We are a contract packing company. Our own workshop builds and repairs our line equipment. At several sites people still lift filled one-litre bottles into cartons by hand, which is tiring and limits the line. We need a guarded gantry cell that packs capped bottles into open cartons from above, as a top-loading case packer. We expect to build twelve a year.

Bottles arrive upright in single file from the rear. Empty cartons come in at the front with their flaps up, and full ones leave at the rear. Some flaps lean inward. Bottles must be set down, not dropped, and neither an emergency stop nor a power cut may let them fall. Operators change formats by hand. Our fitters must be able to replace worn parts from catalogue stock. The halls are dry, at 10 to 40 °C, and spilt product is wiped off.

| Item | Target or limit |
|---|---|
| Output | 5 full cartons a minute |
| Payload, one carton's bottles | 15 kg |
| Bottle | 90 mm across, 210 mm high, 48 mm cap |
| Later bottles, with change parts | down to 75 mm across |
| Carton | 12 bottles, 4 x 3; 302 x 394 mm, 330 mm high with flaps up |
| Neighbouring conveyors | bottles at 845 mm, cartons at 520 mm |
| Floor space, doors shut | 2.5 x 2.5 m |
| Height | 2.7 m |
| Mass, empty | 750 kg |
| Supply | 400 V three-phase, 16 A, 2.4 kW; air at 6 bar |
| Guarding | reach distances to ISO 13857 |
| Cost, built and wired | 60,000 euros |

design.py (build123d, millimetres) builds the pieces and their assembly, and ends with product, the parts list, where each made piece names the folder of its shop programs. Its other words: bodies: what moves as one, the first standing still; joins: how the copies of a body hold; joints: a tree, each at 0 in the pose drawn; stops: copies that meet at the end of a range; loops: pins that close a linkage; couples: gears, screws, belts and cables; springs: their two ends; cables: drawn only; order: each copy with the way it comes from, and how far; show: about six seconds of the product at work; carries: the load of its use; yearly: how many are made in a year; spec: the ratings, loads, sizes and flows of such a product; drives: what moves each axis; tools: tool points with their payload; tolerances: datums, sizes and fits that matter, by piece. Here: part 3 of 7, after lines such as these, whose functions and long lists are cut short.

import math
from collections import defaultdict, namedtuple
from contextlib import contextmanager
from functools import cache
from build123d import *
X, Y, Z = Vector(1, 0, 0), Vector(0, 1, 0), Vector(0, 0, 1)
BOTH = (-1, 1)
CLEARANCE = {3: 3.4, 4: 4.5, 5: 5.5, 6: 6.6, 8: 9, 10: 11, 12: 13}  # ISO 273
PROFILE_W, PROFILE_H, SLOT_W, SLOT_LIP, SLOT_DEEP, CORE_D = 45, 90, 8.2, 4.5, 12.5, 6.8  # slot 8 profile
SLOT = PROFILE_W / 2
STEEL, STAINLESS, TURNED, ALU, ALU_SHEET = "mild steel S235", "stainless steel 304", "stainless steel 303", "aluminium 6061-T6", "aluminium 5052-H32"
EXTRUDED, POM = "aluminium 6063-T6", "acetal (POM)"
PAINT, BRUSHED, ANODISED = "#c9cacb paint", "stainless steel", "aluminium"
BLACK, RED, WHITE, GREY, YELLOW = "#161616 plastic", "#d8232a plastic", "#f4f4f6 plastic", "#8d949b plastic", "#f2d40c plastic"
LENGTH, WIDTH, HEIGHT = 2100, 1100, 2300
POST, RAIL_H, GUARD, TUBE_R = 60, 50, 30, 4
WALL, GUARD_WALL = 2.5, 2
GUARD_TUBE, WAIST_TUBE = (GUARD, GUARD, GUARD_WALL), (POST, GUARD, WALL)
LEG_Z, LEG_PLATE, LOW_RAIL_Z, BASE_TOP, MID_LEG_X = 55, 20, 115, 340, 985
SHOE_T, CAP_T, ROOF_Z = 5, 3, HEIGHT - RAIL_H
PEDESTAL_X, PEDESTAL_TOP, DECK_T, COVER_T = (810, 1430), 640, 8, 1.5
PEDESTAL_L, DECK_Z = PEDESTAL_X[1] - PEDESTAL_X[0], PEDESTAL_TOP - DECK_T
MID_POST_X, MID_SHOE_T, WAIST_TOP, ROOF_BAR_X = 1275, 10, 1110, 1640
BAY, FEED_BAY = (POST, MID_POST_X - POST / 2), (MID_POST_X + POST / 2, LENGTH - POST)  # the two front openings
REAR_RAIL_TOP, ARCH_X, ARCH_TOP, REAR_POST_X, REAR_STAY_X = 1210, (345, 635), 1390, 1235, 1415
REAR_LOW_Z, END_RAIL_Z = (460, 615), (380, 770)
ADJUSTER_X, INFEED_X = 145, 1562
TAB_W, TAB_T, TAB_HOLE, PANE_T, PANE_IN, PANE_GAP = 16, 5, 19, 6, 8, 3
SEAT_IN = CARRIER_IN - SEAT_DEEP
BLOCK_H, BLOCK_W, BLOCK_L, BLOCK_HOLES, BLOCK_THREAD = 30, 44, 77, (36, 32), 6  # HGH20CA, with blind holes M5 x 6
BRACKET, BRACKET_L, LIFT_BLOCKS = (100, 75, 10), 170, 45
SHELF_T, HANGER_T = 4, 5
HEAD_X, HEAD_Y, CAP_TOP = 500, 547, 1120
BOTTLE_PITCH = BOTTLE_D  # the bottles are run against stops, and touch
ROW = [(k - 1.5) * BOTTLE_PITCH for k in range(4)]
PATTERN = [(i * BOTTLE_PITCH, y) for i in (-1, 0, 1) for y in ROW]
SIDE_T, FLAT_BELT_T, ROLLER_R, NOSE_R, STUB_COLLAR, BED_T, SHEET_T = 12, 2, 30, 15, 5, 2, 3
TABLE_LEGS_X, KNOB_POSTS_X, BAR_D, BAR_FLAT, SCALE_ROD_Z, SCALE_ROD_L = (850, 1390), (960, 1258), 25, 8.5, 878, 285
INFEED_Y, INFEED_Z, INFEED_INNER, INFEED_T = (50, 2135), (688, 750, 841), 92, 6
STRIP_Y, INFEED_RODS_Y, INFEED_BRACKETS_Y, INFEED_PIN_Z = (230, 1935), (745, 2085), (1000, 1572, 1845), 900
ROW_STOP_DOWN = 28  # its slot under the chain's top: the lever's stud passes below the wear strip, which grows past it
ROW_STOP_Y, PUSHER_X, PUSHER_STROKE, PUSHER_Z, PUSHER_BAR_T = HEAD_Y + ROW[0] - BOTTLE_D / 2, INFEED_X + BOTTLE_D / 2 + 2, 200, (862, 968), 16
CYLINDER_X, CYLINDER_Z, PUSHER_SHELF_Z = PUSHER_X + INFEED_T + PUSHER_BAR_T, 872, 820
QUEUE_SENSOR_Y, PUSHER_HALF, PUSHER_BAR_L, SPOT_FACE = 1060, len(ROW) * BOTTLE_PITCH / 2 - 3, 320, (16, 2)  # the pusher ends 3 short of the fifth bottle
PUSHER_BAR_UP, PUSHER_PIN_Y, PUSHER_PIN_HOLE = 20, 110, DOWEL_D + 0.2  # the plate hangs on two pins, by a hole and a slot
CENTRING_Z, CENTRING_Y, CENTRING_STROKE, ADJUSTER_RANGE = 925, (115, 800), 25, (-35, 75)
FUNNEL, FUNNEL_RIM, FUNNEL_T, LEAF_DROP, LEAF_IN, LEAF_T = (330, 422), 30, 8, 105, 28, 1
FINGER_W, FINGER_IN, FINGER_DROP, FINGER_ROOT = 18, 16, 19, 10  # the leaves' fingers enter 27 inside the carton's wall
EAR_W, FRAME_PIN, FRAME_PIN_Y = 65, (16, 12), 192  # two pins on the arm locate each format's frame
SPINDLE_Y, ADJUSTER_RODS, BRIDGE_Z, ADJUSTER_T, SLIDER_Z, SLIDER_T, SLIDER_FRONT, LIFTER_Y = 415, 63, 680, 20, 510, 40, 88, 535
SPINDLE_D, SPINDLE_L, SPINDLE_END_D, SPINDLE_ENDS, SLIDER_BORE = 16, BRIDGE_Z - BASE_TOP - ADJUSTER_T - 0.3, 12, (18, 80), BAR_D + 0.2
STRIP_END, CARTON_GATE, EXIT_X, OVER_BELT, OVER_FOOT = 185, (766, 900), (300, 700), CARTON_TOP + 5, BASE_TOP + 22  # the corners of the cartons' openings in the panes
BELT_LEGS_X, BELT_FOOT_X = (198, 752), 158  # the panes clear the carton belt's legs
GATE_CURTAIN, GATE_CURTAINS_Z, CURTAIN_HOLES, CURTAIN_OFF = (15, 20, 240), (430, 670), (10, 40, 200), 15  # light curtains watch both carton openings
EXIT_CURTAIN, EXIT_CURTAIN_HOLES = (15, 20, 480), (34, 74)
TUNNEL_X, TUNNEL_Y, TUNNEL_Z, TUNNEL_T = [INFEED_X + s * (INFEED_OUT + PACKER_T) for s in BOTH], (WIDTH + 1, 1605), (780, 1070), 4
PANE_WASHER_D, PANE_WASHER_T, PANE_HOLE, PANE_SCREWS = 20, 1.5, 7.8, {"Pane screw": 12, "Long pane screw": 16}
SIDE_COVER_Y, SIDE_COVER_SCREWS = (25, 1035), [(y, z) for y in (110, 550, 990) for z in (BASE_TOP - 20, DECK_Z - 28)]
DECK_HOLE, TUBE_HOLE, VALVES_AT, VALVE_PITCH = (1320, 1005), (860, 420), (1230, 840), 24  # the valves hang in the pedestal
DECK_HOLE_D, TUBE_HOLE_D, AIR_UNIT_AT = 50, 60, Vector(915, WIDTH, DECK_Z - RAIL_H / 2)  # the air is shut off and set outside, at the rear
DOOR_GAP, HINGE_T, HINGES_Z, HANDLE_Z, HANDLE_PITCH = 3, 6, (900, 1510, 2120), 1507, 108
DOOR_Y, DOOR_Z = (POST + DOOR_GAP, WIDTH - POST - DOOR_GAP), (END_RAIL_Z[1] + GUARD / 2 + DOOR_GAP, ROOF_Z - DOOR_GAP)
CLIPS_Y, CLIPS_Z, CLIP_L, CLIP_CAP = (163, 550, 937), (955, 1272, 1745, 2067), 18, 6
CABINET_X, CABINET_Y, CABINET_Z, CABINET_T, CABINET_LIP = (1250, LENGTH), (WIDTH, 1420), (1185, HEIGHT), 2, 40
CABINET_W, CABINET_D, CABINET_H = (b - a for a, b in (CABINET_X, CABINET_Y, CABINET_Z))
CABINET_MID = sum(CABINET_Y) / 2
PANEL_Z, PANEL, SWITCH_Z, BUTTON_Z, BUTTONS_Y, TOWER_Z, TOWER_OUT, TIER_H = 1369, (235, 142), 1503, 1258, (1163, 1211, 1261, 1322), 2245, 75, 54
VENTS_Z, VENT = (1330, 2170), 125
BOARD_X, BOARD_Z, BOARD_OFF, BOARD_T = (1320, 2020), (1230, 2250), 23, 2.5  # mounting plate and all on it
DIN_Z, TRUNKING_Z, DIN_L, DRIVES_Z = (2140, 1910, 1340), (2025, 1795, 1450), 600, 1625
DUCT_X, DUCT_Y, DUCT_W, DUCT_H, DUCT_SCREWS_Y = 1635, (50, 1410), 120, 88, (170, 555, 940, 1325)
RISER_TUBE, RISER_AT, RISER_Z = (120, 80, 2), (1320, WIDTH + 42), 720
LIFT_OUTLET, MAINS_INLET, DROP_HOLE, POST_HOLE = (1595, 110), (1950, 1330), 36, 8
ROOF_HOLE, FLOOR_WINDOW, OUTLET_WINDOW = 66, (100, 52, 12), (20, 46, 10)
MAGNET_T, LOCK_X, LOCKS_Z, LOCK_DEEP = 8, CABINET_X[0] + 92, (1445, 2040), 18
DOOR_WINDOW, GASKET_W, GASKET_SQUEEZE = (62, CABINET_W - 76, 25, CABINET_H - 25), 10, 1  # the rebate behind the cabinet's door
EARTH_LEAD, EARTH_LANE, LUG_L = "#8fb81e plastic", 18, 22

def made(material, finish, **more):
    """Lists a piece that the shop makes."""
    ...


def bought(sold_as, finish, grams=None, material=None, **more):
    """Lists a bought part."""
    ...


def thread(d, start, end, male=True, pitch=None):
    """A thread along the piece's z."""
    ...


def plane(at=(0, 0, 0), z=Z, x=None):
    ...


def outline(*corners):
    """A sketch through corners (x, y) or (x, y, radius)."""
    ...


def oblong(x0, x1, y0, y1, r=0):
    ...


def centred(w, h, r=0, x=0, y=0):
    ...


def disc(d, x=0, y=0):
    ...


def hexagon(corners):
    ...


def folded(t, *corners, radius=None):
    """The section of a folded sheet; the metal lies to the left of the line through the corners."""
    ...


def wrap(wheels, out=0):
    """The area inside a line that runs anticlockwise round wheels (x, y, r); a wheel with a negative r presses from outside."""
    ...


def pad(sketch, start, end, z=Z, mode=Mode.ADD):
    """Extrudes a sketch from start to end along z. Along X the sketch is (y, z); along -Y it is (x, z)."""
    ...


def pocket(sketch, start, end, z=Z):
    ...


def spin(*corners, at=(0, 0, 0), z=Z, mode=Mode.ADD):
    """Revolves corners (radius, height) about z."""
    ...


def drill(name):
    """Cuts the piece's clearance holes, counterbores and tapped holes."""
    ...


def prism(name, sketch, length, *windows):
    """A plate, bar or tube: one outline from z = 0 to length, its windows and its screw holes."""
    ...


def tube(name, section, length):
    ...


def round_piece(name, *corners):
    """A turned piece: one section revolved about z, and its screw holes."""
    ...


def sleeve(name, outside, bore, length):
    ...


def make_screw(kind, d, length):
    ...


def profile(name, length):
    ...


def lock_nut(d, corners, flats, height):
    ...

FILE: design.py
@made(STAINLESS, BRUSHED)
def make_row_stop():
    """Stops the row across the chain; its long leg is set along the infeed's side."""
    with BuildPart() as part:
        pad(folded(SHEET_T, (SHEET_T, -276), (SHEET_T, 0), (-98, 0)), 6, 112)
        pad(outline((-140, -ROW_STOP_DOWN - 10, 5), (-14, -ROW_STOP_DOWN - 10, 5), (-14, 10), (-140, 10)), 0, SHEET_T, X)
        pocket(centred(112, 7, 3.5, -77, -ROW_STOP_DOWN), 0, SHEET_T, X)
        drill("Row stop")
    return part.part


@bought("self-adhesive steel scale, yellow, 130 x 13", "#dede6a paint", 6, "steel")
def make_format_scale():
    with BuildPart() as part:
        pad(centred(130, 13), 0, 0.6)
        with Locations((0, 4, 0.6)), GridLocations(10, 0, 13, 1):
            Box(0.6, 5, 0.4, mode=Mode.SUBTRACT)
    return part.part


# ---- Pusher


@made(STAINLESS, BRUSHED)
def make_pusher_plate():
    """The face, and the wall that holds back the queue."""
    with BuildPart() as part:
        pad(folded(INFEED_T, (231, PUSHER_HALF), (0, PUSHER_HALF), (0, -PUSHER_HALF)), 0, PUSHER_Z[1] - PUSHER_Z[0])
        fillet(part.edges().filter_by(Axis.Y).group_by(Axis.X)[-1], 12)
        for x in (135, 190):
            pocket(centred(40, 12, 6, x, 66), -PUSHER_HALF, INFEED_T - PUSHER_HALF, -Y)
        pocket(disc(PUSHER_PIN_HOLE, PUSHER_PIN_Y, PUSHER_BAR_UP), 0, INFEED_T, X)
        pocket(centred(PUSHER_PIN_HOLE + 3, PUSHER_PIN_HOLE, PUSHER_PIN_HOLE / 2, -PUSHER_PIN_Y, PUSHER_BAR_UP), 0, INFEED_T, X)
        drill("Pusher plate")
    return part.part


@made(STAINLESS, BRUSHED)
def make_pusher_rib():
    """Welded into the plate's corner."""
    t, wall, w = INFEED_T, PUSHER_HALF - INFEED_T, 20
    return prism("Pusher rib", outline((t, 70), (t + w, 70, 4), (t + w, wall - w, 25), (170, wall - w, 4), (170, wall), (t + 12, wall), (t, wall - 12)), SHELF_T)


@made(ALU, ANODISED)
def make_pusher_bar():
    return prism("Pusher bar", centred(PUSHER_BAR_T, 35), PUSHER_BAR_L)


PUSHER = "guided pneumatic cylinder, bore 32, stroke 200, 6 bar, cushioned, with two reed position sensors"


@bought(PUSHER, "#6f7174 paint", 3400, "aluminium")
def make_pusher_cylinder():
    with BuildPart() as part:
        pad(oblong(-55, 55, 0, 78, 5), 16, 136, X)
        pad(oblong(-24, 24, 6, 88, 6), 136, 396, X)
        pad(oblong(-30, 30, 0, 96, 4), 396, 426, X)
        pocket(disc(32, 0, 50), 150, 170 + PUSHER_STROKE, X)
        for d, y, z in ((16.05, -40, 23), (16.05, 40, 23), (12.05, 0, 50)):
            pocket(disc(d, y, z), 16, 150, X)
        for y, z in ((-24, 66), (24, 66), (0, 88)):
            pocket(centred(6, 6, 0, y, z), 136, 396, X)
        with Locations(plane((426, 0, 48), X)), GridLocations(36, 68, 2, 2):
            Hole(6, 4)
        for y, z in ((i * 18, 48 + j * 34) for i in BOTH for j in BOTH):  # the end cap's screws
            pad(disc(10, y, z), 422, 426, X)
            pocket(disc(5, y, z), 423, 426, X)
        pad(disc(30, 0, 48), 426, 429, X)
        for y, d in ((-12, 12), (14, 7)):  # spare port and cushion screw
            pocket(disc(d, 411, y), 92, 96)
        drill("Pusher cylinder")
    return part.part


@bought(PUSHER, "steel", 1600, "steel")
def make_pusher_yoke():
    with BuildPart() as part:
        pad(oblong(-55, 55, -6, 68, 5), 0, 12, X)
        for y in (-40, 40):
            pad(disc(16, y, 23), 12, 370, X)
        pad(disc(12, 0, 50), 12, 150 + PUSHER_STROKE, X)
        pad(disc(31.95, 0, 50), 150 + PUSHER_STROKE, 170 + PUSHER_STROKE, X)
        drill("Pusher yoke")
    return part.part


@made(ALU, ANODISED)
def make_pusher_riser():
    return prism("Pusher riser", oblong(-45, 45, 0, CYLINDER_Z - PUSHER_SHELF_Z), 20)


@made(STAINLESS, BRUSHED)
def make_pusher_shelf():
    with BuildPart() as part:
        pad(folded(SHELF_T, (70, -62), (70, 0), (-70, 0), (-70, -62)), 0, 250, X)
        pocket(outline((60, -62), (250, -62), (250, -28)), -70, 70, -Y)
        drill("Pusher shelf")
    return part.part


@made(STAINLESS, BRUSHED)
def make_shelf_flange():
    return prism("Shelf flange", oblong(-105, 105, -68, 2, 5), SHELF_T)

# ---- Centring frame and height adjuster


@made(EXTRUDED, ANODISED)
def make_centring_arm():
    return profile("Centring arm", CENTRING_Y[1] - CENTRING_Y[0])


@made(ALU, ANODISED)
def make_centring_plate():
    return prism("Centring plate", oblong(-24, 92, -BRACKET_L / 2, BRACKET_L / 2, 5), ADJUSTER_X - SLOT - POST - SEAT_IN - BLOCK_H)


@made(ALU_SHEET, ANODISED)
def make_centring_frame():
    x, y, ear = FUNNEL[0] / 2 + FUNNEL_RIM, FUNNEL[1] / 2 + FUNNEL_RIM, ADJUSTER_X - SLOT - HEAD_X
    half = [(x, y, 10), (ear, y, 5), (ear, y - EAR_W, 5), (-x, y - EAR_W, 15)]
    pins = [disc(FRAME_PIN[0] + 0.2, ADJUSTER_X - HEAD_X, s * FRAME_PIN_Y) for s in BOTH]
    return prism("Centring frame", outline(*half, *((u, -v, r) for u, v, r in half[::-1])), FUNNEL_T, centred(FUNNEL[0] + 4, FUNNEL[1] + 4, 5), *pins)


@made(TURNED, BRUSHED)
def make_frame_pin():
    r, h, hole = FRAME_PIN[0] / 2, FRAME_PIN[1], CLEARANCE[6] / 2
    return round_piece("Frame pin", (hole, 0), (r, 0), (r, h - 3), (r - 2, h), (hole, h))


def leaf(name, width, bottles):
    """Its fingers slope in between the bottles' paths: as the frame comes down, they catch a leaning flap and cam it upright."""
    slope, fingers = Vector(LEAF_IN, 0, LEAF_DROP), [(k - bottles / 2) * BOTTLE_PITCH for k in range(1, bottles)]
    knee, edges = (LEAF_T - LEAF_IN, -LEAF_DROP), [-width, *(y + s * FINGER_W / 2 for y in fingers for s in BOTH), width]
    with BuildPart() as part:
        pad(folded(LEAF_T, (knee[0] - FINGER_IN, knee[1] - FINGER_DROP), knee, (LEAF_T, 0), (FUNNEL_RIM - 2, 0)), -width / 2, width / 2, -Y)
        for y0, y1 in zip(edges[::2], edges[1::2]):
            pocket(oblong(y0, y1, -2 * LEAF_DROP, FINGER_ROOT - slope.length, 4), -2 * FINGER_IN, FINGER_IN, Y.cross(slope).normalized())
        drill(name)
    return part.part


@made(STAINLESS, BRUSHED)
def make_long_leaf():
    return leaf("Long leaf", FUNNEL[1] - 100, len(ROW))


@made(STAINLESS, BRUSHED)
def make_short_leaf():
    return leaf("Short leaf", FUNNEL[0] - 100, len(PATTERN) // len(ROW))


@made(ALU, ANODISED)
def make_rod_plate():
    return prism("Rod plate", centred(40, 80), 12)


LIFTER = "round pneumatic cylinder ISO 6432, bore 25, stroke 25, 6 bar, with two reed position sensors"
LIFTER_BODY, LIFTER_NOSE, LIFTER_ROD, ROD_THREAD = 69.5 + CENTRING_STROKE, 22, 119.5 + 2 * CENTRING_STROKE, (10, 1.25, 22)  # ISO 6432, from the rear shoulder
EXTENSION_Z = LIFTER_ROD - 14.5
EXTENSION_L = CENTRING_Z - PROFILE_W - 12 - SLIDER_Z - SLIDER_T - EXTENSION_Z


@bought(LIFTER, BRUSHED, 190, STAINLESS, threads=[thread(22, 0, -LIFTER_NOSE, pitch=1.5)])
def make_centring_cylinder():
    nose, roof = LIFTER_BODY + LIFTER_NOSE, LIFTER_BODY - 25
    floor = roof - 20 - CENTRING_STROKE
    return round_piece("Centring cylinder", (0, -LIFTER_NOSE), (11, -LIFTER_NOSE), (11, 0), (15, 0), (15, LIFTER_BODY), (11, LIFTER_BODY), (11, nose), (5.03, nose),
                       (5.03, roof), (12.5, roof), (12.5, floor), (0, floor))


@bought(LIFTER, "steel", 80, STAINLESS, threads=[thread(ROD_THREAD[0], LIFTER_ROD - ROD_THREAD[2], LIFTER_ROD, pitch=ROD_THREAD[1])])
def make_centring_piston():
    top = LIFTER_BODY - 25
    return round_piece("Centring piston", (0, top - 20), (12.47, top - 20), (12.47, top), (5, top), (5, LIFTER_ROD), (0, LIFTER_ROD))


@bought("ISO4035 M10x1.25", None)
def make_rod_nut():
    return prism("Rod nut", hexagon(18.5), 5, disc(ROD_THREAD[0]))


@made(TURNED, BRUSHED)
def make_rod_extension():
    return prism("Rod extension", disc(16), EXTENSION_L)


@made(ALU, ANODISED)
def make_adjuster_foot():
    return prism("Adjuster foot", centred(50, 220, 5), ADJUSTER_T, disc(SPINDLE_END_D))


@made(ALU, ANODISED)
def make_adjuster_bridge():
    return prism("Adjuster bridge", centred(46, 168, 10), ADJUSTER_T, disc(SPINDLE_END_D))


@made(TURNED, BRUSHED)
def make_adjuster_rod():
    return prism("Adjuster rod", disc(BAR_D), BRIDGE_Z - BASE_TOP - ADJUSTER_T)


@made(POM, WHITE, threads=[thread(SPINDLE_D, 0, SLIDER_T, False)])
def make_adjuster_slider():
    return prism("Adjuster slider", oblong(-23, 23, -SLIDER_FRONT, LIFTER_Y - SPINDLE_Y + 25, 6), SLIDER_T, *(disc(SLIDER_BORE, 0, s * ADJUSTER_RODS) for s in BOTH))


@made(STAINLESS, BRUSHED, threads=[thread(SPINDLE_D, 0, SPINDLE_L)])
def make_adjuster_spindle():
    r, foot, top = SPINDLE_END_D / 2 - 0.03, -SPINDLE_ENDS[0], SPINDLE_L + SPINDLE_ENDS[1]
    return round_piece("Adjuster spindle", (0, foot), (r - 0.5, foot), (r, foot + 0.5), (r, 0), (SPINDLE_D / 2, 0), (SPINDLE_D / 2, SPINDLE_L), (r, SPINDLE_L), (r, top - 0.5), (r - 0.5, top), (0, top))


@bought("digital position indicator for a 12 mm spindle, 2 mm a turn", "#e09a28 plastic", 50, "PA6-GF30")
def make_position_indicator():
    return prism("Position indicator", oblong(-18, 18, -22, 32, 12), 30, disc(12.5))


@bought("spoked handwheel 125, bore 12", BLACK, 190, "PA6-GF30")
def make_handwheel():
    with BuildPart() as part:
        spin((6, 0), (16, 0), (18, 34), (0, 34), (0, 29), (6, 29))
        spin((44, 26, 7), (62.5, 26, 8), (62.5, 46, 8), (44, 46, 7))
        with Locations((0, 0, 31)), PolarLocations(32, 3, 90):
            Box(36, 16, 6)
        drill("Handwheel")
    return part.part


# ---- Guards


def pane(name, *corners):
    """A routed pane; its corners are those of the opening, less the gap."""
    xs, zs = ([c[k] for c in corners] for k in (0, 1))
    inside = [(min(max(x - min(xs), PANE_GAP), max(xs) - min(xs) - PANE_GAP), min(max(z - min(zs), PANE_GAP), max(zs) - min(zs) - PANE_GAP), 6) for x, z in corners]
    return prism(name, outline(*inside), PANE_T)


def opening(x0, x1, z0, z1):
    return [(x0, z0), (x1, z0), (x1, z1), (x0, z1)]


OVER_SHOE, UNDER_WAIST, UNDER_REAR_RAIL = PEDESTAL_TOP + MID_SHOE_T + PANE_GAP, WAIST_TOP - GUARD, REAR_RAIL_TOP - GUARD
IN_ARCH = opening(ARCH_X[0] + GUARD + 6, ARCH_X[1] - GUARD - 6, UNDER_REAR_RAIL - PANE_GAP, ARCH_TOP - GUARD)
OVER_LOW_RAIL, UNDER_INFEED = REAR_LOW_Z[1] + GUARD / 2, INFEED_Z[1] - 6
FRONT_PANES = {
    "Gantry pane": opening(*BAY, WAIST_TOP, ROOF_Z),
    "Feed pane": opening(*FEED_BAY, WAIST_TOP, ROOF_Z),
    "Carton pane": [(POST, BASE_TOP), (BELT_FOOT_X, BASE_TOP), (BELT_FOOT_X, OVER_FOOT), (STRIP_END, OVER_FOOT), (STRIP_END, CARTON_GATE[1]), CARTON_GATE, (CARTON_GATE[0], OVER_FOOT),
                    (PEDESTAL_X[0] - PANE_GAP, OVER_FOOT), (PEDESTAL_X[0] - PANE_GAP, OVER_SHOE), (BAY[1], OVER_SHOE), (BAY[1], UNDER_WAIST), (POST, UNDER_WAIST)],
    "Drive pane": [(FEED_BAY[0], OVER_SHOE), (PEDESTAL_X[1] + 5, OVER_SHOE), (PEDESTAL_X[1] + 5, BASE_TOP), (FEED_BAY[1], BASE_TOP), (FEED_BAY[1], UNDER_WAIST), (FEED_BAY[0], UNDER_WAIST)],
}
REAR_PANES = {
    "Rear pane": [(POST, REAR_RAIL_TOP), (ARCH_X[0] - 6, REAR_RAIL_TOP), (ARCH_X[0] - 6, ARCH_TOP + 4), (ARCH_X[1] + 6, ARCH_TOP + 4), (ARCH_X[1] + 6, REAR_RAIL_TOP),
                  *opening(POST, REAR_POST_X - POST / 2, REAR_RAIL_TOP, ROOF_Z)[1:]],
    "Strip pane": [(POST, BASE_TOP), (BELT_FOOT_X, BASE_TOP), (BELT_FOOT_X, OVER_FOOT), (BELT_LEGS_X[0], OVER_FOOT), (BELT_LEGS_X[0], OVER_BELT), *opening(POST, EXIT_X[0], OVER_BELT, UNDER_REAR_RAIL)[1:]],
    "Exit pane": [(EXIT_X[0], CARTON_GATE[1]), (EXIT_X[1], CARTON_GATE[1]), (EXIT_X[1], OVER_BELT), (BELT_LEGS_X[1], OVER_BELT), *opening(BELT_LEGS_X[1], PEDESTAL_X[0], OVER_FOOT, UNDER_REAR_RAIL - PANE_GAP)[:3],
                  *IN_ARCH[1:], IN_ARCH[0], (EXIT_X[0], UNDER_REAR_RAIL - PANE_GAP)],
    "Table pane": [(PEDESTAL_X[0], PEDESTAL_TOP), *((DECK_HOLE[0] + x, PEDESTAL_TOP + z) for x, z in ((-50, 0), (-50, 55), (45, 55), (45, 0))),
                   *opening(PEDESTAL_X[0], REAR_STAY_X - GUARD / 2, PEDESTAL_TOP, UNDER_REAR_RAIL)[1:]],
    "Inlet pane": [(PEDESTAL_X[1], TUNNEL_Z[1]), (TUNNEL_X[1], TUNNEL_Z[1]), *opening(TUNNEL_X[1], FEED_BAY[1], OVER_LOW_RAIL, UNDER_REAR_RAIL)[:3], (PEDESTAL_X[1], UNDER_REAR_RAIL)],
    "Gate pane": [*opening(PEDESTAL_X[1], TUNNEL_X[1], OVER_LOW_RAIL, UNDER_INFEED)[:3], *opening(PEDESTAL_X[1], TUNNEL_X[0], UNDER_INFEED, TUNNEL_Z[1])[1:]],
    "Low rear pane": opening(PEDESTAL_X[1], FEED_BAY[1], BASE_TOP, REAR_LOW_Z[1] - GUARD / 2),
}


@made("PC", "clear")
def make_gantry_pane():
    return pane("Gantry pane", *FRONT_PANES["Gantry pane"])


@made("PC", "clear")
def make_feed_pane():
    return pane("Feed pane", *FRONT_PANES["Feed pane"])


@made("PC", "clear")
def make_carton_pane():
    return pane("Carton pane", *FRONT_PANES["Carton pane"])


@made("PC", "clear")
def make_drive_pane():
    return pane("Drive pane", *FRONT_PANES["Drive pane"])


@made("PC", "clear")
def make_rear_pane():
    return pane("Rear pane", *REAR_PANES["Rear pane"])


@made("PC", "clear")
def make_strip_pane():
    return pane("Strip pane", *REAR_PANES["Strip pane"])


@made("PC", "clear")
def make_table_pane():
    return pane("Table pane", *REAR_PANES["Table pane"])


@made("PC", "clear")
def make_inlet_pane():
    return pane("Inlet pane", *REAR_PANES["Inlet pane"])


@made("PC", "clear")
def make_exit_pane():
    return pane("Exit pane", *REAR_PANES["Exit pane"])


@made("PC", "clear")
def make_gate_pane():
    return pane("Gate pane", *REAR_PANES["Gate pane"])


@made("PET", "clear")
def make_inlet_tunnel():
    """Its walls are cut back round the guide rods' brackets."""
    w, length, high = (TUNNEL_X[1] - TUNNEL_X[0]) / 2, TUNNEL_Y[1] - TUNNEL_Y[0], TUNNEL_Z[1] - TUNNEL_Z[0]
    with BuildPart() as part:
        pad(folded(TUNNEL_T, (-w, 0), (-w, high), (w, high), (w, 0), radius=10), -length, 0, -Y)
        pocket(oblong(INFEED_BRACKETS_Y[1] - 39 - TUNNEL_Y[0], length + 10, -10, INFEED_PIN_Z + 46 - TUNNEL_Z[0], 6), -2 * w, 2 * w, X)
        drill("Inlet tunnel")
    return part.part


def pane_screw(name):
    with BuildPart() as part:
        with Locations((0, 0, PANE_WASHER_T)):
            add(make_screw("Button", 5, PANE_SCREWS[name]))
        pad(disc(PANE_WASHER_D), 0, PANE_WASHER_T)
    return part.part


@bought("button head screw M5x12 with captive washer 20 x 1.5", BRUSHED, 6, STAINLESS, threads=[thread(5, 0, PANE_WASHER_T - PANE_SCREWS["Pane screw"])])
def make_pane_screw():
    return pane_screw("Pane screw")


@bought("button head screw M5x16 with captive washer 20 x 1.5", BRUSHED, 7, STAINLESS, threads=[thread(5, 0, PANE_WASHER_T - PANE_SCREWS["Long pane screw"])])
def make_long_pane_screw():
    return pane_screw("Long pane screw")


def curtain(name, deep, wide, length):
    """Sender and receiver share a housing; the window looks along +x."""
    with BuildPart() as part:
        pad(oblong(0, deep, -wide / 2, wide / 2, 2), 0, length)
        pocket(oblong(5, wide / 2 - 2, 2, length - 2), deep - 0.5, deep, X)
        drill(name)
    return part.part


@bought("safety light curtain 24 V, type 4, 14 mm, 240 high, sender or receiver, cascaded, with blanking and carton gating", PAINT, 110, "aluminium")
def make_gate_curtain():
    return curtain("Gate curtain", *GATE_CURTAIN)


@bought("safety light curtain 24 V, type 4, 14 mm, 480 high, sender or receiver, with blanking and carton gating", PAINT, 210, "aluminium")
def make_exit_curtain():
    return curtain("Exit curtain", *EXIT_CURTAIN)


@bought("spacer sleeve 12 x 5.3 x 15", ANODISED, 4, "aluminium")
def make_curtain_spacer():
    return sleeve("Curtain spacer", 12, 5.3, CURTAIN_OFF)


@made("PC", "clear")
def make_low_rear_pane():
    return pane("Low rear pane", *REAR_PANES["Low rear pane"])


@made("PC", "clear")
def make_door_pane():
    return pane("Door pane", *opening(DOOR_Y[0] + GUARD, DOOR_Y[1] - GUARD, DOOR_Z[0] + GUARD, DOOR_Z[1] - GUARD))


@made("PC", "clear")
def make_end_pane():
    return pane("End pane", *opening(POST, WIDTH - POST, END_RAIL_Z[0] - GUARD / 2, END_RAIL_Z[1] + GUARD / 2))  # closes the opening under a door


@made("steel DC01", PAINT)
def make_service_hatch():
    return prism("Service hatch", oblong(2, PEDESTAL_L - 2 * POST - 2, 2, DECK_Z - RAIL_H - BASE_TOP - 2, 3), COVER_T)


@made("steel DC01", PAINT)
def make_pedestal_side():
    (y0, y1), top = SIDE_COVER_Y, DECK_Z - BASE_TOP - 2
    return prism("Pedestal side", outline((y0, 2, 3), (POST + 4, 2), (POST + 4, -40, 3), (y1, -40, 3), (y1, top, 3), (y0, top, 3)), COVER_T, disc(TUBE_HOLE_D, TUBE_HOLE[0], TUBE_HOLE[1] - BASE_TOP))


def mitred_tube(name, length):
    """Door tube, mitred at both ends; the long side is at -x."""
    with BuildPart() as part:
        add(tube(name, GUARD_TUBE, length))
        g = GUARD / 2
        pad(outline((-g, 0), (g, GUARD), (g, length - GUARD), (-g, length)), -g, g, -Y, Mode.INTERSECT)
    return part.part


@made(STEEL, PAINT)
def make_hinge_stile():
    return mitred_tube("Hinge stile", DOOR_Z[1] - DOOR_Z[0])


@made(STEEL, PAINT)
def make_handle_stile():
    return mitred_tube("Handle stile", DOOR_Z[1] - DOOR_Z[0])


@made(STEEL, PAINT)
def make_door_rail():
    return mitred_tube("Door rail", DOOR_Y[1] - DOOR_Y[0])


@bought("pane holder with M5 stud", BLACK, 9, "PA6-GF30", threads=[{"male": True, "d": 5, "pitch": 0.8, "from": [0, 0, GUARD / 2], "to": [-10, 0, GUARD / 2]}])
def make_pane_clip():
    with BuildPart() as part:
        pad(outline((0, -10), (TAB_HOLE + 5, -10, 10), (TAB_HOLE + 5, 10, 10), (0, 10)), 0, CLIP_L)
        pad(disc(5, 0, GUARD / 2), -10, 0, X)
        drill("Pane clip")
    return part.part


@bought("pane holder's cap washer 18 x 6", BLACK, 2, "PA6-GF30")
def make_clip_cap():
    return sleeve("Clip cap", 18, 5.5, CLIP_CAP)


HINGE = "surface hinge 48 x 40, black zinc"


def hinge_leaf(name, side):
    with BuildPart() as part:
        pad(centred(HINGE_T, 24, 0, -HINGE_T / 2, side * 12), -20, 20)
        pad(disc(2 * HINGE_T - 0.4), -20, 20)
        for z0, z1 in ([(-8.05, 8.05)] if side < 0 else [(-20, -8), (8, 20)]):
            pocket(centred(2 * HINGE_T, 2 * HINGE_T + 0.2), z0, z1)
        pad(disc(5 if side < 0 else 5.1), -20, 20, mode=Mode.ADD if side < 0 else Mode.SUBTRACT)
        drill(name)
    return part.part


@bought(HINGE, BLACK, 35, "zinc")
def make_fixed_hinge_leaf():
    return hinge_leaf("Fixed hinge leaf", -1)


@bought(HINGE, BLACK, 30, "zinc")
def make_moving_hinge_leaf():
    return hinge_leaf("Moving hinge leaf", 1)


@bought("bow handle, 108 centres, M5", BLACK, 45, "aluminium")
def make_door_handle():
    with BuildPart() as part:
        h = HANDLE_PITCH / 2
        with BuildLine(Plane.XZ):
            FilletPolyline((-h, 0), (-h, 45), (h, 45), (h, 0), radius=16)
        with BuildSketch(Location((-h, 0))):
            Circle(7)
        sweep()
        drill("Door handle")
    return part.part


@bought("coded safety door sensor with 60 N magnetic latch, 24 V, two channels", BLACK, 90, "PBT-GF30")
def make_door_sensor():
    return prism("Door sensor", centred(24, 72, 2), 28)


@bought("coded magnet key for a guard door", BLACK, 30, "PBT-GF30")
def make_door_magnet():
    return prism("Door magnet", centred(24, 72, 2), MAGNET_T)


# ---- Cabinet and ducts


@made(STAINLESS, BRUSHED)
def make_cabinet_shell():
    with BuildPart() as part:
        w, d, mid, z0 = CABINET_W, CABINET_D, CABINET_D / 2, CABINET_Z[0]
        pad(folded(CABINET_T, (CABINET_LIP, d), (0, d), (0, 0), (w, 0), (w, d), (w - CABINET_LIP, d)), CABINET_T, CABINET_H - CABINET_T)
        pocket(centred(PANEL[0] - 30, PANEL[1] - 16, 3, mid, PANEL_Z - z0), w - CABINET_T, w, X)
        for z in VENTS_Z:
            pocket(centred(VENT, VENT, 3, mid, z - z0), 0, CABINET_T, X)
        drill("Cabinet shell")
    return part.part


@made(STAINLESS, BRUSHED)
def make_cabinet_roof():
    return prism("Cabinet roof", oblong(0, CABINET_W, 0, CABINET_D, 4), CABINET_T, disc(ROOF_HOLE, DUCT_X - CABINET_X[0], CABINET_D / 2))


@made(STAINLESS, BRUSHED)
def make_cabinet_floor():
    return prism("Cabinet floor", oblong(0, CABINET_W, 0, CABINET_D, 4), CABINET_T, centred(*FLOOR_WINDOW, RISER_AT[0] - CABINET_X[0], RISER_AT[1] + 6 - WIDTH))


@made(STAINLESS, BRUSHED)
def make_cabinet_door():
    with BuildPart() as part:
        h = CABINET_H - 2 * (CABINET_T + DOOR_GAP)
        pad(folded(CABINET_T, (CABINET_T - LOCK_DEEP, 0), (0, 0), (0, h), (CABINET_T - LOCK_DEEP, h)), 0, CABINET_W - 2 * (CABINET_LIP + DOOR_GAP), X)
        drill("Cabinet door")
    return part.part


@made(STAINLESS, BRUSHED)
def make_door_stop():
    """A rebate, welded in all round: it carries the gasket, the door's flanges stop on it, and the locks' tongues catch behind it."""
    return prism("Door stop", oblong(CABINET_T, CABINET_W - CABINET_T, CABINET_T, CABINET_H - CABINET_T), CABINET_T, oblong(*DOOR_WINDOW, 10))


@bought("self-adhesive sponge rubber door gasket 10 x 18", "black rubber", 90, "EPDM foam")
def make_door_gasket():
    outside = [edge + GASKET_W * s for edge, s in zip(DOOR_WINDOW, BOTH * 2)]
    return prism("Door gasket", oblong(*outside, 10 + GASKET_W), LOCK_DEEP - 2 * CABINET_T + GASKET_SQUEEZE, oblong(*DOOR_WINDOW, 10))  # drawn all but squeezed


@made(STAINLESS, BRUSHED)
def make_cable_riser():
    return tube("Cable riser", RISER_TUBE, CABINET_Z[0] - RISER_Z)


@made(STAINLESS, BRUSHED)
def make_plate_stud():
    return prism("Plate stud", disc(20), BOARD_OFF)


@made("galvanised steel DX51D", "zinc steel")
def make_mounting_plate():
    return prism("Mounting plate", oblong(0, BOARD_X[1] - BOARD_X[0], 0, BOARD_Z[1] - BOARD_Z[0], 5), BOARD_T)


@made(STAINLESS, BRUSHED)
def make_roof_duct():
    with BuildPart() as part:
        w = DUCT_W / 2
        pad(folded(CABINET_T, (-w, DUCT_H), (-w, 0), (w, 0), (w, DUCT_H)), -DUCT_Y[1] + CABINET_T, -DUCT_Y[0] - CABINET_T, -Y)
        pocket(disc(ROOF_HOLE, 0, CABINET_MID), 0, CABINET_T)
        pocket(centred(*OUTLET_WINDOW, LIFT_OUTLET[0] - DUCT_X, LIFT_OUTLET[1]), 0, CABINET_T)
        drill("Roof duct")
    return part.part


@made(STAINLESS, BRUSHED)
def make_duct_end():
    return prism("Duct end", oblong(-DUCT_W / 2, DUCT_W / 2, 0, DUCT_H, 4), CABINET_T)


@made(STAINLESS, BRUSHED)
def make_duct_lid():
    with BuildPart() as part:
        w, top = DUCT_W / 2, DUCT_H + COVER_T
        pad(folded(COVER_T, (-w, top - 26), (-w, top), (w, top), (w, top - 26)), -DUCT_Y[1], -DUCT_Y[0], -Y)
        drill("Duct lid")
    return part.part


# ---- Controls: bought units with their boards inside; their knobs and buttons have no joints


@bought("mounting rail EN 60715, 35 x 7.5, 600 long", "zinc steel", 200, "steel")
def make_mounting_rail():
    half = [(13.5, 0), (13.5, 6.5), (17.5, 6.5), (17.5, 7.5), (12.5, 7.5), (12.5, 1)]
    with BuildPart() as part:
        pad(outline(*half, *((-y, z) for y, z in half[::-1])), -DIN_L / 2, DIN_L / 2, X)
        drill("Mounting rail")
    return part.part


@bought("slotted wiring trunking 40 x 60, 600 long", GREY, 230, "PVC")
def make_wiring_trunking():
    with BuildPart() as part:
        pad(outline((-20, 0), (20, 0), (20, 60), (18, 60), (18, 2), (-18, 2), (-18, 60), (-20, 60)), -DIN_L / 2, DIN_L / 2, X)
        with Locations((0, 0, 40)), GridLocations(40, 0, 15, 1):
            Box(12, 40, 50, mode=Mode.SUBTRACT)
        drill("Wiring trunking")
    return part.part


def rail_module(w, h, d, poles):
    """A housing that clips on the 35 mm rail, with a row of terminals above and below its front."""
    half = [(14, 7.5), (17.5, 7.5), (17.5, 6.5), (15, 6.5), (15, 3), (h / 2, 3), (h / 2, 0.7 * d), (0.3 * h, 0.7 * d), (0.3 * h, d)]
    with BuildPart() as part:
        pad(outline(*half[1:], *((-y, z) for y, z in half[:0:-1])), -w / 2, w / 2, X)
        with Locations((0, 0, 0.7 * d)), GridLocations(w / poles, 0.8 * h, poles, 2):
            Box(4, 4, 10, mode=Mode.SUBTRACT)
    return part.part


@bought("circuit breakers 400 V, 3 x 16 A and 6 x 6 A fuse ways, rail clip", WHITE, 1100, "PA6 V0")
def make_circuit_breakers():
    return rail_module(162, 90, 76, 9)


@bought("safety contactor 400 V 18 A, coil 24 V, rail clip", "#4b4f55 plastic", 520, "PA6 V0")
def make_contactor():
    return rail_module(45, 85, 105, 4)


@bought("power supply 400 V to 24 V 10 A, rail clip", ANODISED, 900, "aluminium")
def make_power_supply():
    return rail_module(62, 125, 130, 4)


@bought("two-channel safety relay 24 V with delayed outputs, rail clip", YELLOW, 300, "PA6 V0")
def make_safety_relay():
    return rail_module(45, 100, 120, 6)


@bought("programmable motion controller 24 V with fieldbus, rail clip", "#4b4f55 plastic", 550, "PC-ABS V0")
def make_controller():
    return rail_module(130, 100, 82, 12)


@bought("input and output module 24 V, 16 in and 16 out, rail clip", "#4b4f55 plastic", 310, "PC-ABS V0")
def make_signal_module():
    return rail_module(70, 100, 82, 8)


@bought("terminal strip, 24 ways with earth terminals, rail clip", GREY, 420, "PA6 V0")
def make_terminal_strip():
    return rail_module(240, 60, 50, 24)


def drive_unit(name, w, h, d):
    """A housing on a back plate, with cooling slots along its top."""
    with BuildPart() as part:
        pad(centred(w, h + 36, 4), 0, 3)
        pad(centred(w, h, 3), 3, d)
        with Locations((0, h / 2, d / 2)), GridLocations(10, 0, w // 10 - 1, 1):
            Box(4, 6, d / 2, mode=Mode.SUBTRACT)
        drill(name)
    return part.part


@bought("servo drive 400 V 1.5 kW, 3 A, 9 A peak, safe torque off, brake output", "#3a3d42 plastic", 1900, "PC-ABS V0")
def make_servo_drive():
    return drive_unit("Servo drive", 70, 200, 180)


@bought("frequency inverter 400 V 0.37 kW, safe torque off", "#5b6068 plastic", 900, "PC-ABS V0")
def make_inverter():
    return drive_unit("Inverter", 70, 150, 140)


@bought("braking resistor 100 ohm 100 W with thermal switch", ANODISED, 400, "aluminium")
def make_braking_resistor():
    return drive_unit("Braking resistor", 40, 160, 30)


MAIN_SWITCH, TOWER, EMERGENCY = "main switch 400 V 25 A, lockable", "signal tower 24 V, three tiers, wall bracket", "emergency stop button 22 mm, two contacts"


@bought("7 inch touch panel 24 V", "#8795a5 plastic", 780, "PC-ABS V0", inside="#dde0e6 plastic")
def make_touch_panel():
    with BuildPart() as part:
        pad(centred(*PANEL, 4), 0, 8)
        pad(centred(PANEL[0] - 31, PANEL[1] - 17, 3), -38, 0)
        pocket(centred(170, 88, 0, 0, 6), 6, 8)
        with Locations((0, -54, 8)), GridLocations(22, 0, 8, 1):
            Box(16, 11, 1, mode=Mode.SUBTRACT)
        drill("Touch panel")
    return part.part


@bought(MAIN_SWITCH, BLACK, 200, "PA6 V0")
def make_main_switch():
    with BuildPart() as part:
        pad(centred(68, 68, 7), 0, 9)
        pad(disc(44), -60, 0)
        drill("Main switch")
    return part.part


@bought(MAIN_SWITCH, YELLOW, 10, "PA6 V0")
def make_main_switch_plate():
    with BuildPart() as part:
        pad(centred(58, 58, 5), 9, 11)
    return part.part


@bought(MAIN_SWITCH, RED, 25, "PA6 V0")
def make_main_switch_knob():
    with BuildPart() as part:
        spin((0, 11), (23, 11), (21, 26, 3), (0, 26))
        pad(centred(56, 12, 5, 4), 24, 44)
    return part.part


def button(name, *head):
    """An operator for a 22.5 mm hole."""
    return round_piece(name, (0, -18), (11, -18), (11, 0), *head)


BUTTON_THREAD = [thread(22, -CABINET_T, -18, pitch=1.5)]


@bought("push button switch 22 mm, black, stop", BLACK, 25, "PA6 V0", threads=BUTTON_THREAD)
def make_stop_button():
    return button("Stop button", (15, 0), (15, 10, 2), (11.5, 10), (11.5, 12), (0, 12))


@bought("illuminated push button switch 22 mm, white, start and reset", WHITE, 25, "PA6 V0", threads=BUTTON_THREAD)
def make_start_button():
    return button("Start button", (15, 0), (15, 10, 2), (11.5, 10), (11.5, 13), (0, 13))


@bought("selector switch 22 mm, set-up and automatic", BLACK, 28, "PA6 V0", threads=BUTTON_THREAD)
def make_mode_selector():
    with BuildPart() as part:
        add(button("Mode selector", (15, 0), (14, 10, 2), (0, 10)))
        pad(centred(7, 26, 3), 10, 26)
    return part.part


@bought(EMERGENCY, YELLOW, 45, "PA6 V0", threads=BUTTON_THREAD)
def make_emergency_stop_collar():
    return button("Emergency stop collar", (30, 0), (30, 4), (21, 8), (19, 36), (0, 36))


@bought(EMERGENCY, RED, 15, "PA6 V0")
def make_emergency_stop_button():
    return round_piece("Emergency stop button", (0, 36), (12, 36), (12, 44), (20, 46), (20, 60, 6), (0, 60))


@bought("contact block with ring nut for 22 mm operators, 24 V", BLACK, 25, "PA6 V0", threads=[thread(22, 0, 16, False, 1.5)])
def make_contact_block():
    return round_piece("Contact block", (11, 0), (15, 0), (15, 48), (0, 48), (0, 19), (11, 19))


@bought(TOWER, BLACK, 160, "PC")
def make_tower_bracket():
    with BuildPart() as part:
        spin((6, 0), (31, 0), (31, 8, 2), (6, 8))
        pad(disc(24, 0, -7), 8, TOWER_OUT)
        spin((0, -20), (22, -20, 8), (32, 6), (0, 6), at=(0, 0, TOWER_OUT), z=Y)
        drill("Tower bracket")
    return part.part


def tier(k):
    with BuildPart() as part:
        spin((0, 0), (34, 0, 2), (34, TIER_H, 2), (0, TIER_H), at=(0, 6 + k * TIER_H, TOWER_OUT), z=Y)
    return part.part


@bought(TOWER, "#0d8a1c plastic", 80, "PC")
def make_green_tier():
    return tier(0)


@bought(TOWER, YELLOW, 80, "PC")
def make_yellow_tier():
    return tier(1)


@bought(TOWER, "#b80f12 plastic", 80, "PC")
def make_red_tier():
    return tier(2)


def vent(name, depth):
    with BuildPart() as part:
        pad(centred(VENT + 30, VENT + 30, 6), 0, 6)
        pad(centred(VENT - 1, VENT - 1, 3), -depth, 0)
        pocket(disc(VENT - 10), -depth, 0)
        with Locations((0, 0, 3)), GridLocations(0, 13, 1, 9):
            Box(VENT - 12, 7, 6, mode=Mode.SUBTRACT)
        drill(name)
    return part.part


@bought("filter fan 24 V 5 W, 55 m3/h", GREY, 450, "ABS V0")
def make_filter_fan():
    return vent("Filter fan", 45)


@bought("outlet filter grille", GREY, 150, "ABS V0")
def make_outlet_filter():
    return vent("Outlet filter", 16)


@bought("mains inlet connector 400 V 16 A, five poles, M25 x 1.5", GREY, 60, "PA6 V0", threads=[thread(25, -CABINET_T, -10, pitch=1.5)])
def make_mains_inlet():
    return round_piece("Mains inlet", (0, -10), (12.5, -10), (12.5, 0), (17, 0), (17, 8), (14, 8), (14, 30), (12, 30), (12, 8), (0, 8))


def grommet(window, grip, sleeve_l=0, wall=2):
    """A sleeve for a round hole or a window (width, height, radius), with a flange before the wall and a bead behind it."""
    def section(grow):
        return centred(window[0] + 2 * grow, window[1] + 2 * grow, window[2] + grow) if isinstance(window, tuple) else disc(window + 2 * grow)

    with BuildPart() as part:
        pad(section(3), 0, 2)
        pad(section(0), -grip - sleeve_l, 0)
        pad(section(0.4 * wall), -grip - 2, -grip)
        pocket(section(-wall), -grip - sleeve_l - 2, 2)
    return part.part


@bought("sleeve grommet for a 36 mm hole", "black rubber", 14, "rubber EPDM")
def make_drop_grommet():
    return grommet(DROP_HOLE, RAIL_H + CABINET_T)


@bought("sleeve grommet for an 8 mm hole", "black rubber", 2, "rubber EPDM")
def make_post_grommet():
    return grommet(POST_HOLE, WALL + CABINET_T, POST - WALL, 1.2)


def entry_plate(name, window, grip):
    """A grommet closed by a membrane, which seals and grips each cable that is pushed through it."""
    origin = PLACES[name][0].position
    with BuildPart() as part:
        add(grommet(window, grip))
        pad(centred(*window) if isinstance(window, tuple) else disc(window), -grip - 2, -grip + 1)
        for lead in CABLES:
            points = [Vector(point) - origin for _, point, _ in lead["through"]]
            for a, b in zip(points, points[1:]):
                if (a.Z + grip) * (b.Z + grip) < 0 and math.hypot(a.X, a.Y) < FLOOR_WINDOW[0] / 2:
                    pocket(disc(lead["d"], a.X, a.Y), -grip - 2, -grip + 1)
    return part.part


@bought("membrane cable entry plate IP65 for a 66 mm hole", "black rubber", 22, "rubber EPDM")
def make_roof_grommet():
    return entry_plate("Roof grommet", ROOF_HOLE, 2 * CABINET_T)


@bought("grommet for a 50 mm hole", "black rubber", 6, "rubber EPDM")
def make_deck_grommet():
    return grommet(DECK_HOLE_D, DECK_T)


@bought("grommet for a 60 mm hole", "#c9cacb plastic", 5, "rubber EPDM")
def make_side_grommet():
    return grommet(TUBE_HOLE_D, COVER_T)


@bought("membrane cable entry plate IP65 for a 100 x 52 window", "black rubber", 28, "rubber EPDM")
def make_floor_grommet():
    return entry_plate("Floor grommet", FLOOR_WINDOW, CABINET_T)


@bought("edge bush for 120 x 80 x 2 tube", BLACK, 14, "LDPE")
def make_riser_bush():
    with BuildPart() as part:
        w, h, wall = RISER_TUBE
        pad(centred(w, h, TUBE_R), 0, 3)
        pad(centred(w - 2 * wall, h - 2 * wall, TUBE_R - wall), -10, 0)
        pocket(centred(w - 4 * wall, h - 4 * wall, TUBE_R), -10, 3)
    return part.part


@bought("oval grommet 20 x 46", "black rubber", 3, "rubber EPDM")
def make_outlet_grommet():
    return grommet(OUTLET_WINDOW, CABINET_T)

@bought("cable bundle holder 70 x 16, screwed on", "#c9cacb plastic", 9, "PA6")
def make_bundle_holder():
    with BuildPart() as part:
        pad(outline((-10, 0), (26, 0), (26, 3), (10, 3), (10, 74, 5), (-10, 74, 5)), -8, 8, X)
        pocket(oblong(-8, 8, 2, 72, 3), -8, 8, X)
        drill("Bundle holder")
    return part.part


@bought("self-adhesive flat cable clip 30 x 5", "#c9cacb plastic", 2, "PA6")
def make_cable_clip():
    with BuildPart() as part:
        pad(outline((-17, 0), (17, 0), (17, 7, 2), (-17, 7, 2)), -8, 8, X)
        pocket(oblong(-15, 15, 0.7, 5.7), -8, 8, X)
    return part.part


@bought("earth ring lug M5 for 2.5 mm2, with toothed contact washer", "zinc steel", 2, "copper")
def make_earth_lug():
    with BuildPart() as part:
        pad(wrap([(0, 0, 6), (10, 0, 2)]), 0, 1)
        pad(disc(5.5, 0, 3), 9, LUG_L, X)
        pocket(disc(5.3), 0, 1)
    return part.part


@bought("ISO7040 M5", None)
def make_earth_nut():
    return lock_nut(5, 9.2, 4.7, 6.2)


LOCK = "quarter-turn lock M22 x 1.5 for a square key, with stops and detent"


@bought(LOCK, BLACK, 40, "zinc", threads=[thread(22, -CABINET_T, -16, pitch=1.5)])
def make_lock_housing():
    foot = 0.1 - LOCK_DEEP
    return round_piece("Lock housing", (6.05, foot), (11, foot), (11, 0), (14, 0), (13, 4), (6.05, 4), (6.05, -3.95), (8.05, -3.95), (8.05, -8.05), (6.05, -8.05))


@bought(LOCK, "zinc steel", 15, "zinc")
def make_lock_spindle():
    with BuildPart() as part:
        spin((0, -LOCK_DEEP), (6, -LOCK_DEEP), (6, -8), (8, -8), (8, -4), (6, -4), (6, -3), (0, -3))
        pad(centred(8, 8, 1), -LOCK_DEEP - 3.5, 3)
        drill("Lock spindle")
    return part.part


@bought("flat cam 45 with an 8 mm square hole", "zinc steel", 28, "steel")
def make_lock_tongue():
    with BuildPart() as part:
        seat = -LOCK_DEEP
        pad(outline((-9, seat - 4), (9, seat - 4), (9, seat - 1.5), (6, seat), (-6, seat), (-9, seat - 1.5)), -10, 45, X)
        pocket(centred(8.1, 8.1), seat - 4, seat)
    return part.part


@bought("lock nut M22 x 1.5", "zinc steel", 9, "steel", threads=[thread(22, 0, 5, False, 1.5)])
def make_housing_nut():
    return prism("Housing nut", hexagon(31), 5, disc(22))


@bought("lock nut M25 x 1.5", GREY, 5, "PA6 V0", threads=[thread(25, 0, 6, False, 1.5)])
def make_inlet_nut():
    return prism("Inlet nut", hexagon(38), 6, disc(25))


@bought("valve terminal 24 V, five 5/2 valves with exhaust restrictors, one with a pressure regulator, 6 mm ports", "#3a3d42 plastic", 1200, "aluminium")
def make_valve_terminal():
    with BuildPart() as part:
        add(drive_unit("Valve terminal", 130, 120, 70))
        spin((0, 70), (10, 70), (10, 100, 3), (0, 100), at=(-VALVE_PITCH, 35, 0))  # the carton clamp's regulator
    return part.part


@bought("air service unit G1/4: lockable valve, filter regulator with gauge, branch, soft-start and dump valve 24 V, pressure sensor", GREY, 1400, "aluminium")
def make_air_service_unit():
    """It hangs with +x up, and its inlet is at -y."""
    with BuildPart() as part:
        add(drive_unit("Air service unit", 50, 160, 72))
        spin((0, -110), (18, -110, 10), (18, -25), (0, -25), at=(0, -55, 42), z=X)  # filter bowl
        for y, r, top in ((-55, 15, 65), (-15, 13, 48)):  # the regulator's knob, and the shut-off valve's with its padlock hole
            spin((0, 25), (r, 25), (r, top, 3), (0, top), at=(0, y, 42), z=X)
        pocket(disc(7, 39, -15), 0, 72)
        pad(disc(40, 0, -55), 72, 90)  # gauge
        pocket(disc(13, 0, 42), 68, 80, -Y)
    return part.part


# ==================== Fitting ====================

PLACES, BODIES, JOINS, JOINTS, COUPLES, DRIVES, STOPS, SPRINGS = defaultdict(list), defaultdict(list, frame=[]), [], [], [], [], [], []
ORDER, NUT_STEPS, THIN_WALLS = [], {}, {}
benches, carriers = [ORDER], ["frame"]
STANDARD = {"Cap": "ISO4762", "Button": "ISO7380", "Hex": "ISO4017", "Set": "ISO4026"}


@contextmanager
def body(name):
    """What is fitted inside moves as this body."""
    carriers.append(name)
    yield
    carriers.pop()


def step(copies, way=Z, travel=60):
    """One step of the order; a list of moves in place of a direction is a path."""
    move = {"path": [list(v) for v in way]} if isinstance(way, list) else {"from": list(way), "travel": travel}
    benches[-1].append({"put": list(copies), **(move if benches[-1] else {})})
    return benches[-1][-1]


@contextmanager
def bench(name, way=Z, travel=60):
    """What is fitted inside is built aside, and then brought in as one."""
    benches.append([])
    yield
    steps = benches.pop()
    step([f"@{name}"], way, travel)
    benches[-1].insert(-1, {"group": name, "steps": steps})


def place(piece, at, z=Z, x=None, on=None):
    PLACES[piece].append(plane(at, z, x).location)
    copy = f"{piece}-{len(PLACES[piece])}"
    BODIES[on or carriers[-1]].append(copy)
    return copy


def join(kind, copy, *others):
    JOINS.extend([copy, other, kind] for other in others)


def fit(piece, at, z=Z, x=None, way=None, travel=60, on=None, **joins):
    """Places a copy in a step of its own; it comes along its z unless a way is given."""
    copy = place(piece, at, z, x, on)
    step([copy], way or z, travel)
    for kind, others in joins.items():
        join(kind, copy, *others)
    return copy


def unit(parts, at, z=Z, x=None, way=None, travel=60):
    """Fits the parts {piece: body} of one bought unit, which share an origin."""
    copies = [place(piece, at, z, x, on) for piece, on in parts.items()]
    step(copies, way or z, travel)
    return copies


def frame_of(copy):
    piece, _, number = copy.rpartition("-")
    return piece, Plane(PLACES[piece][int(number) - 1])
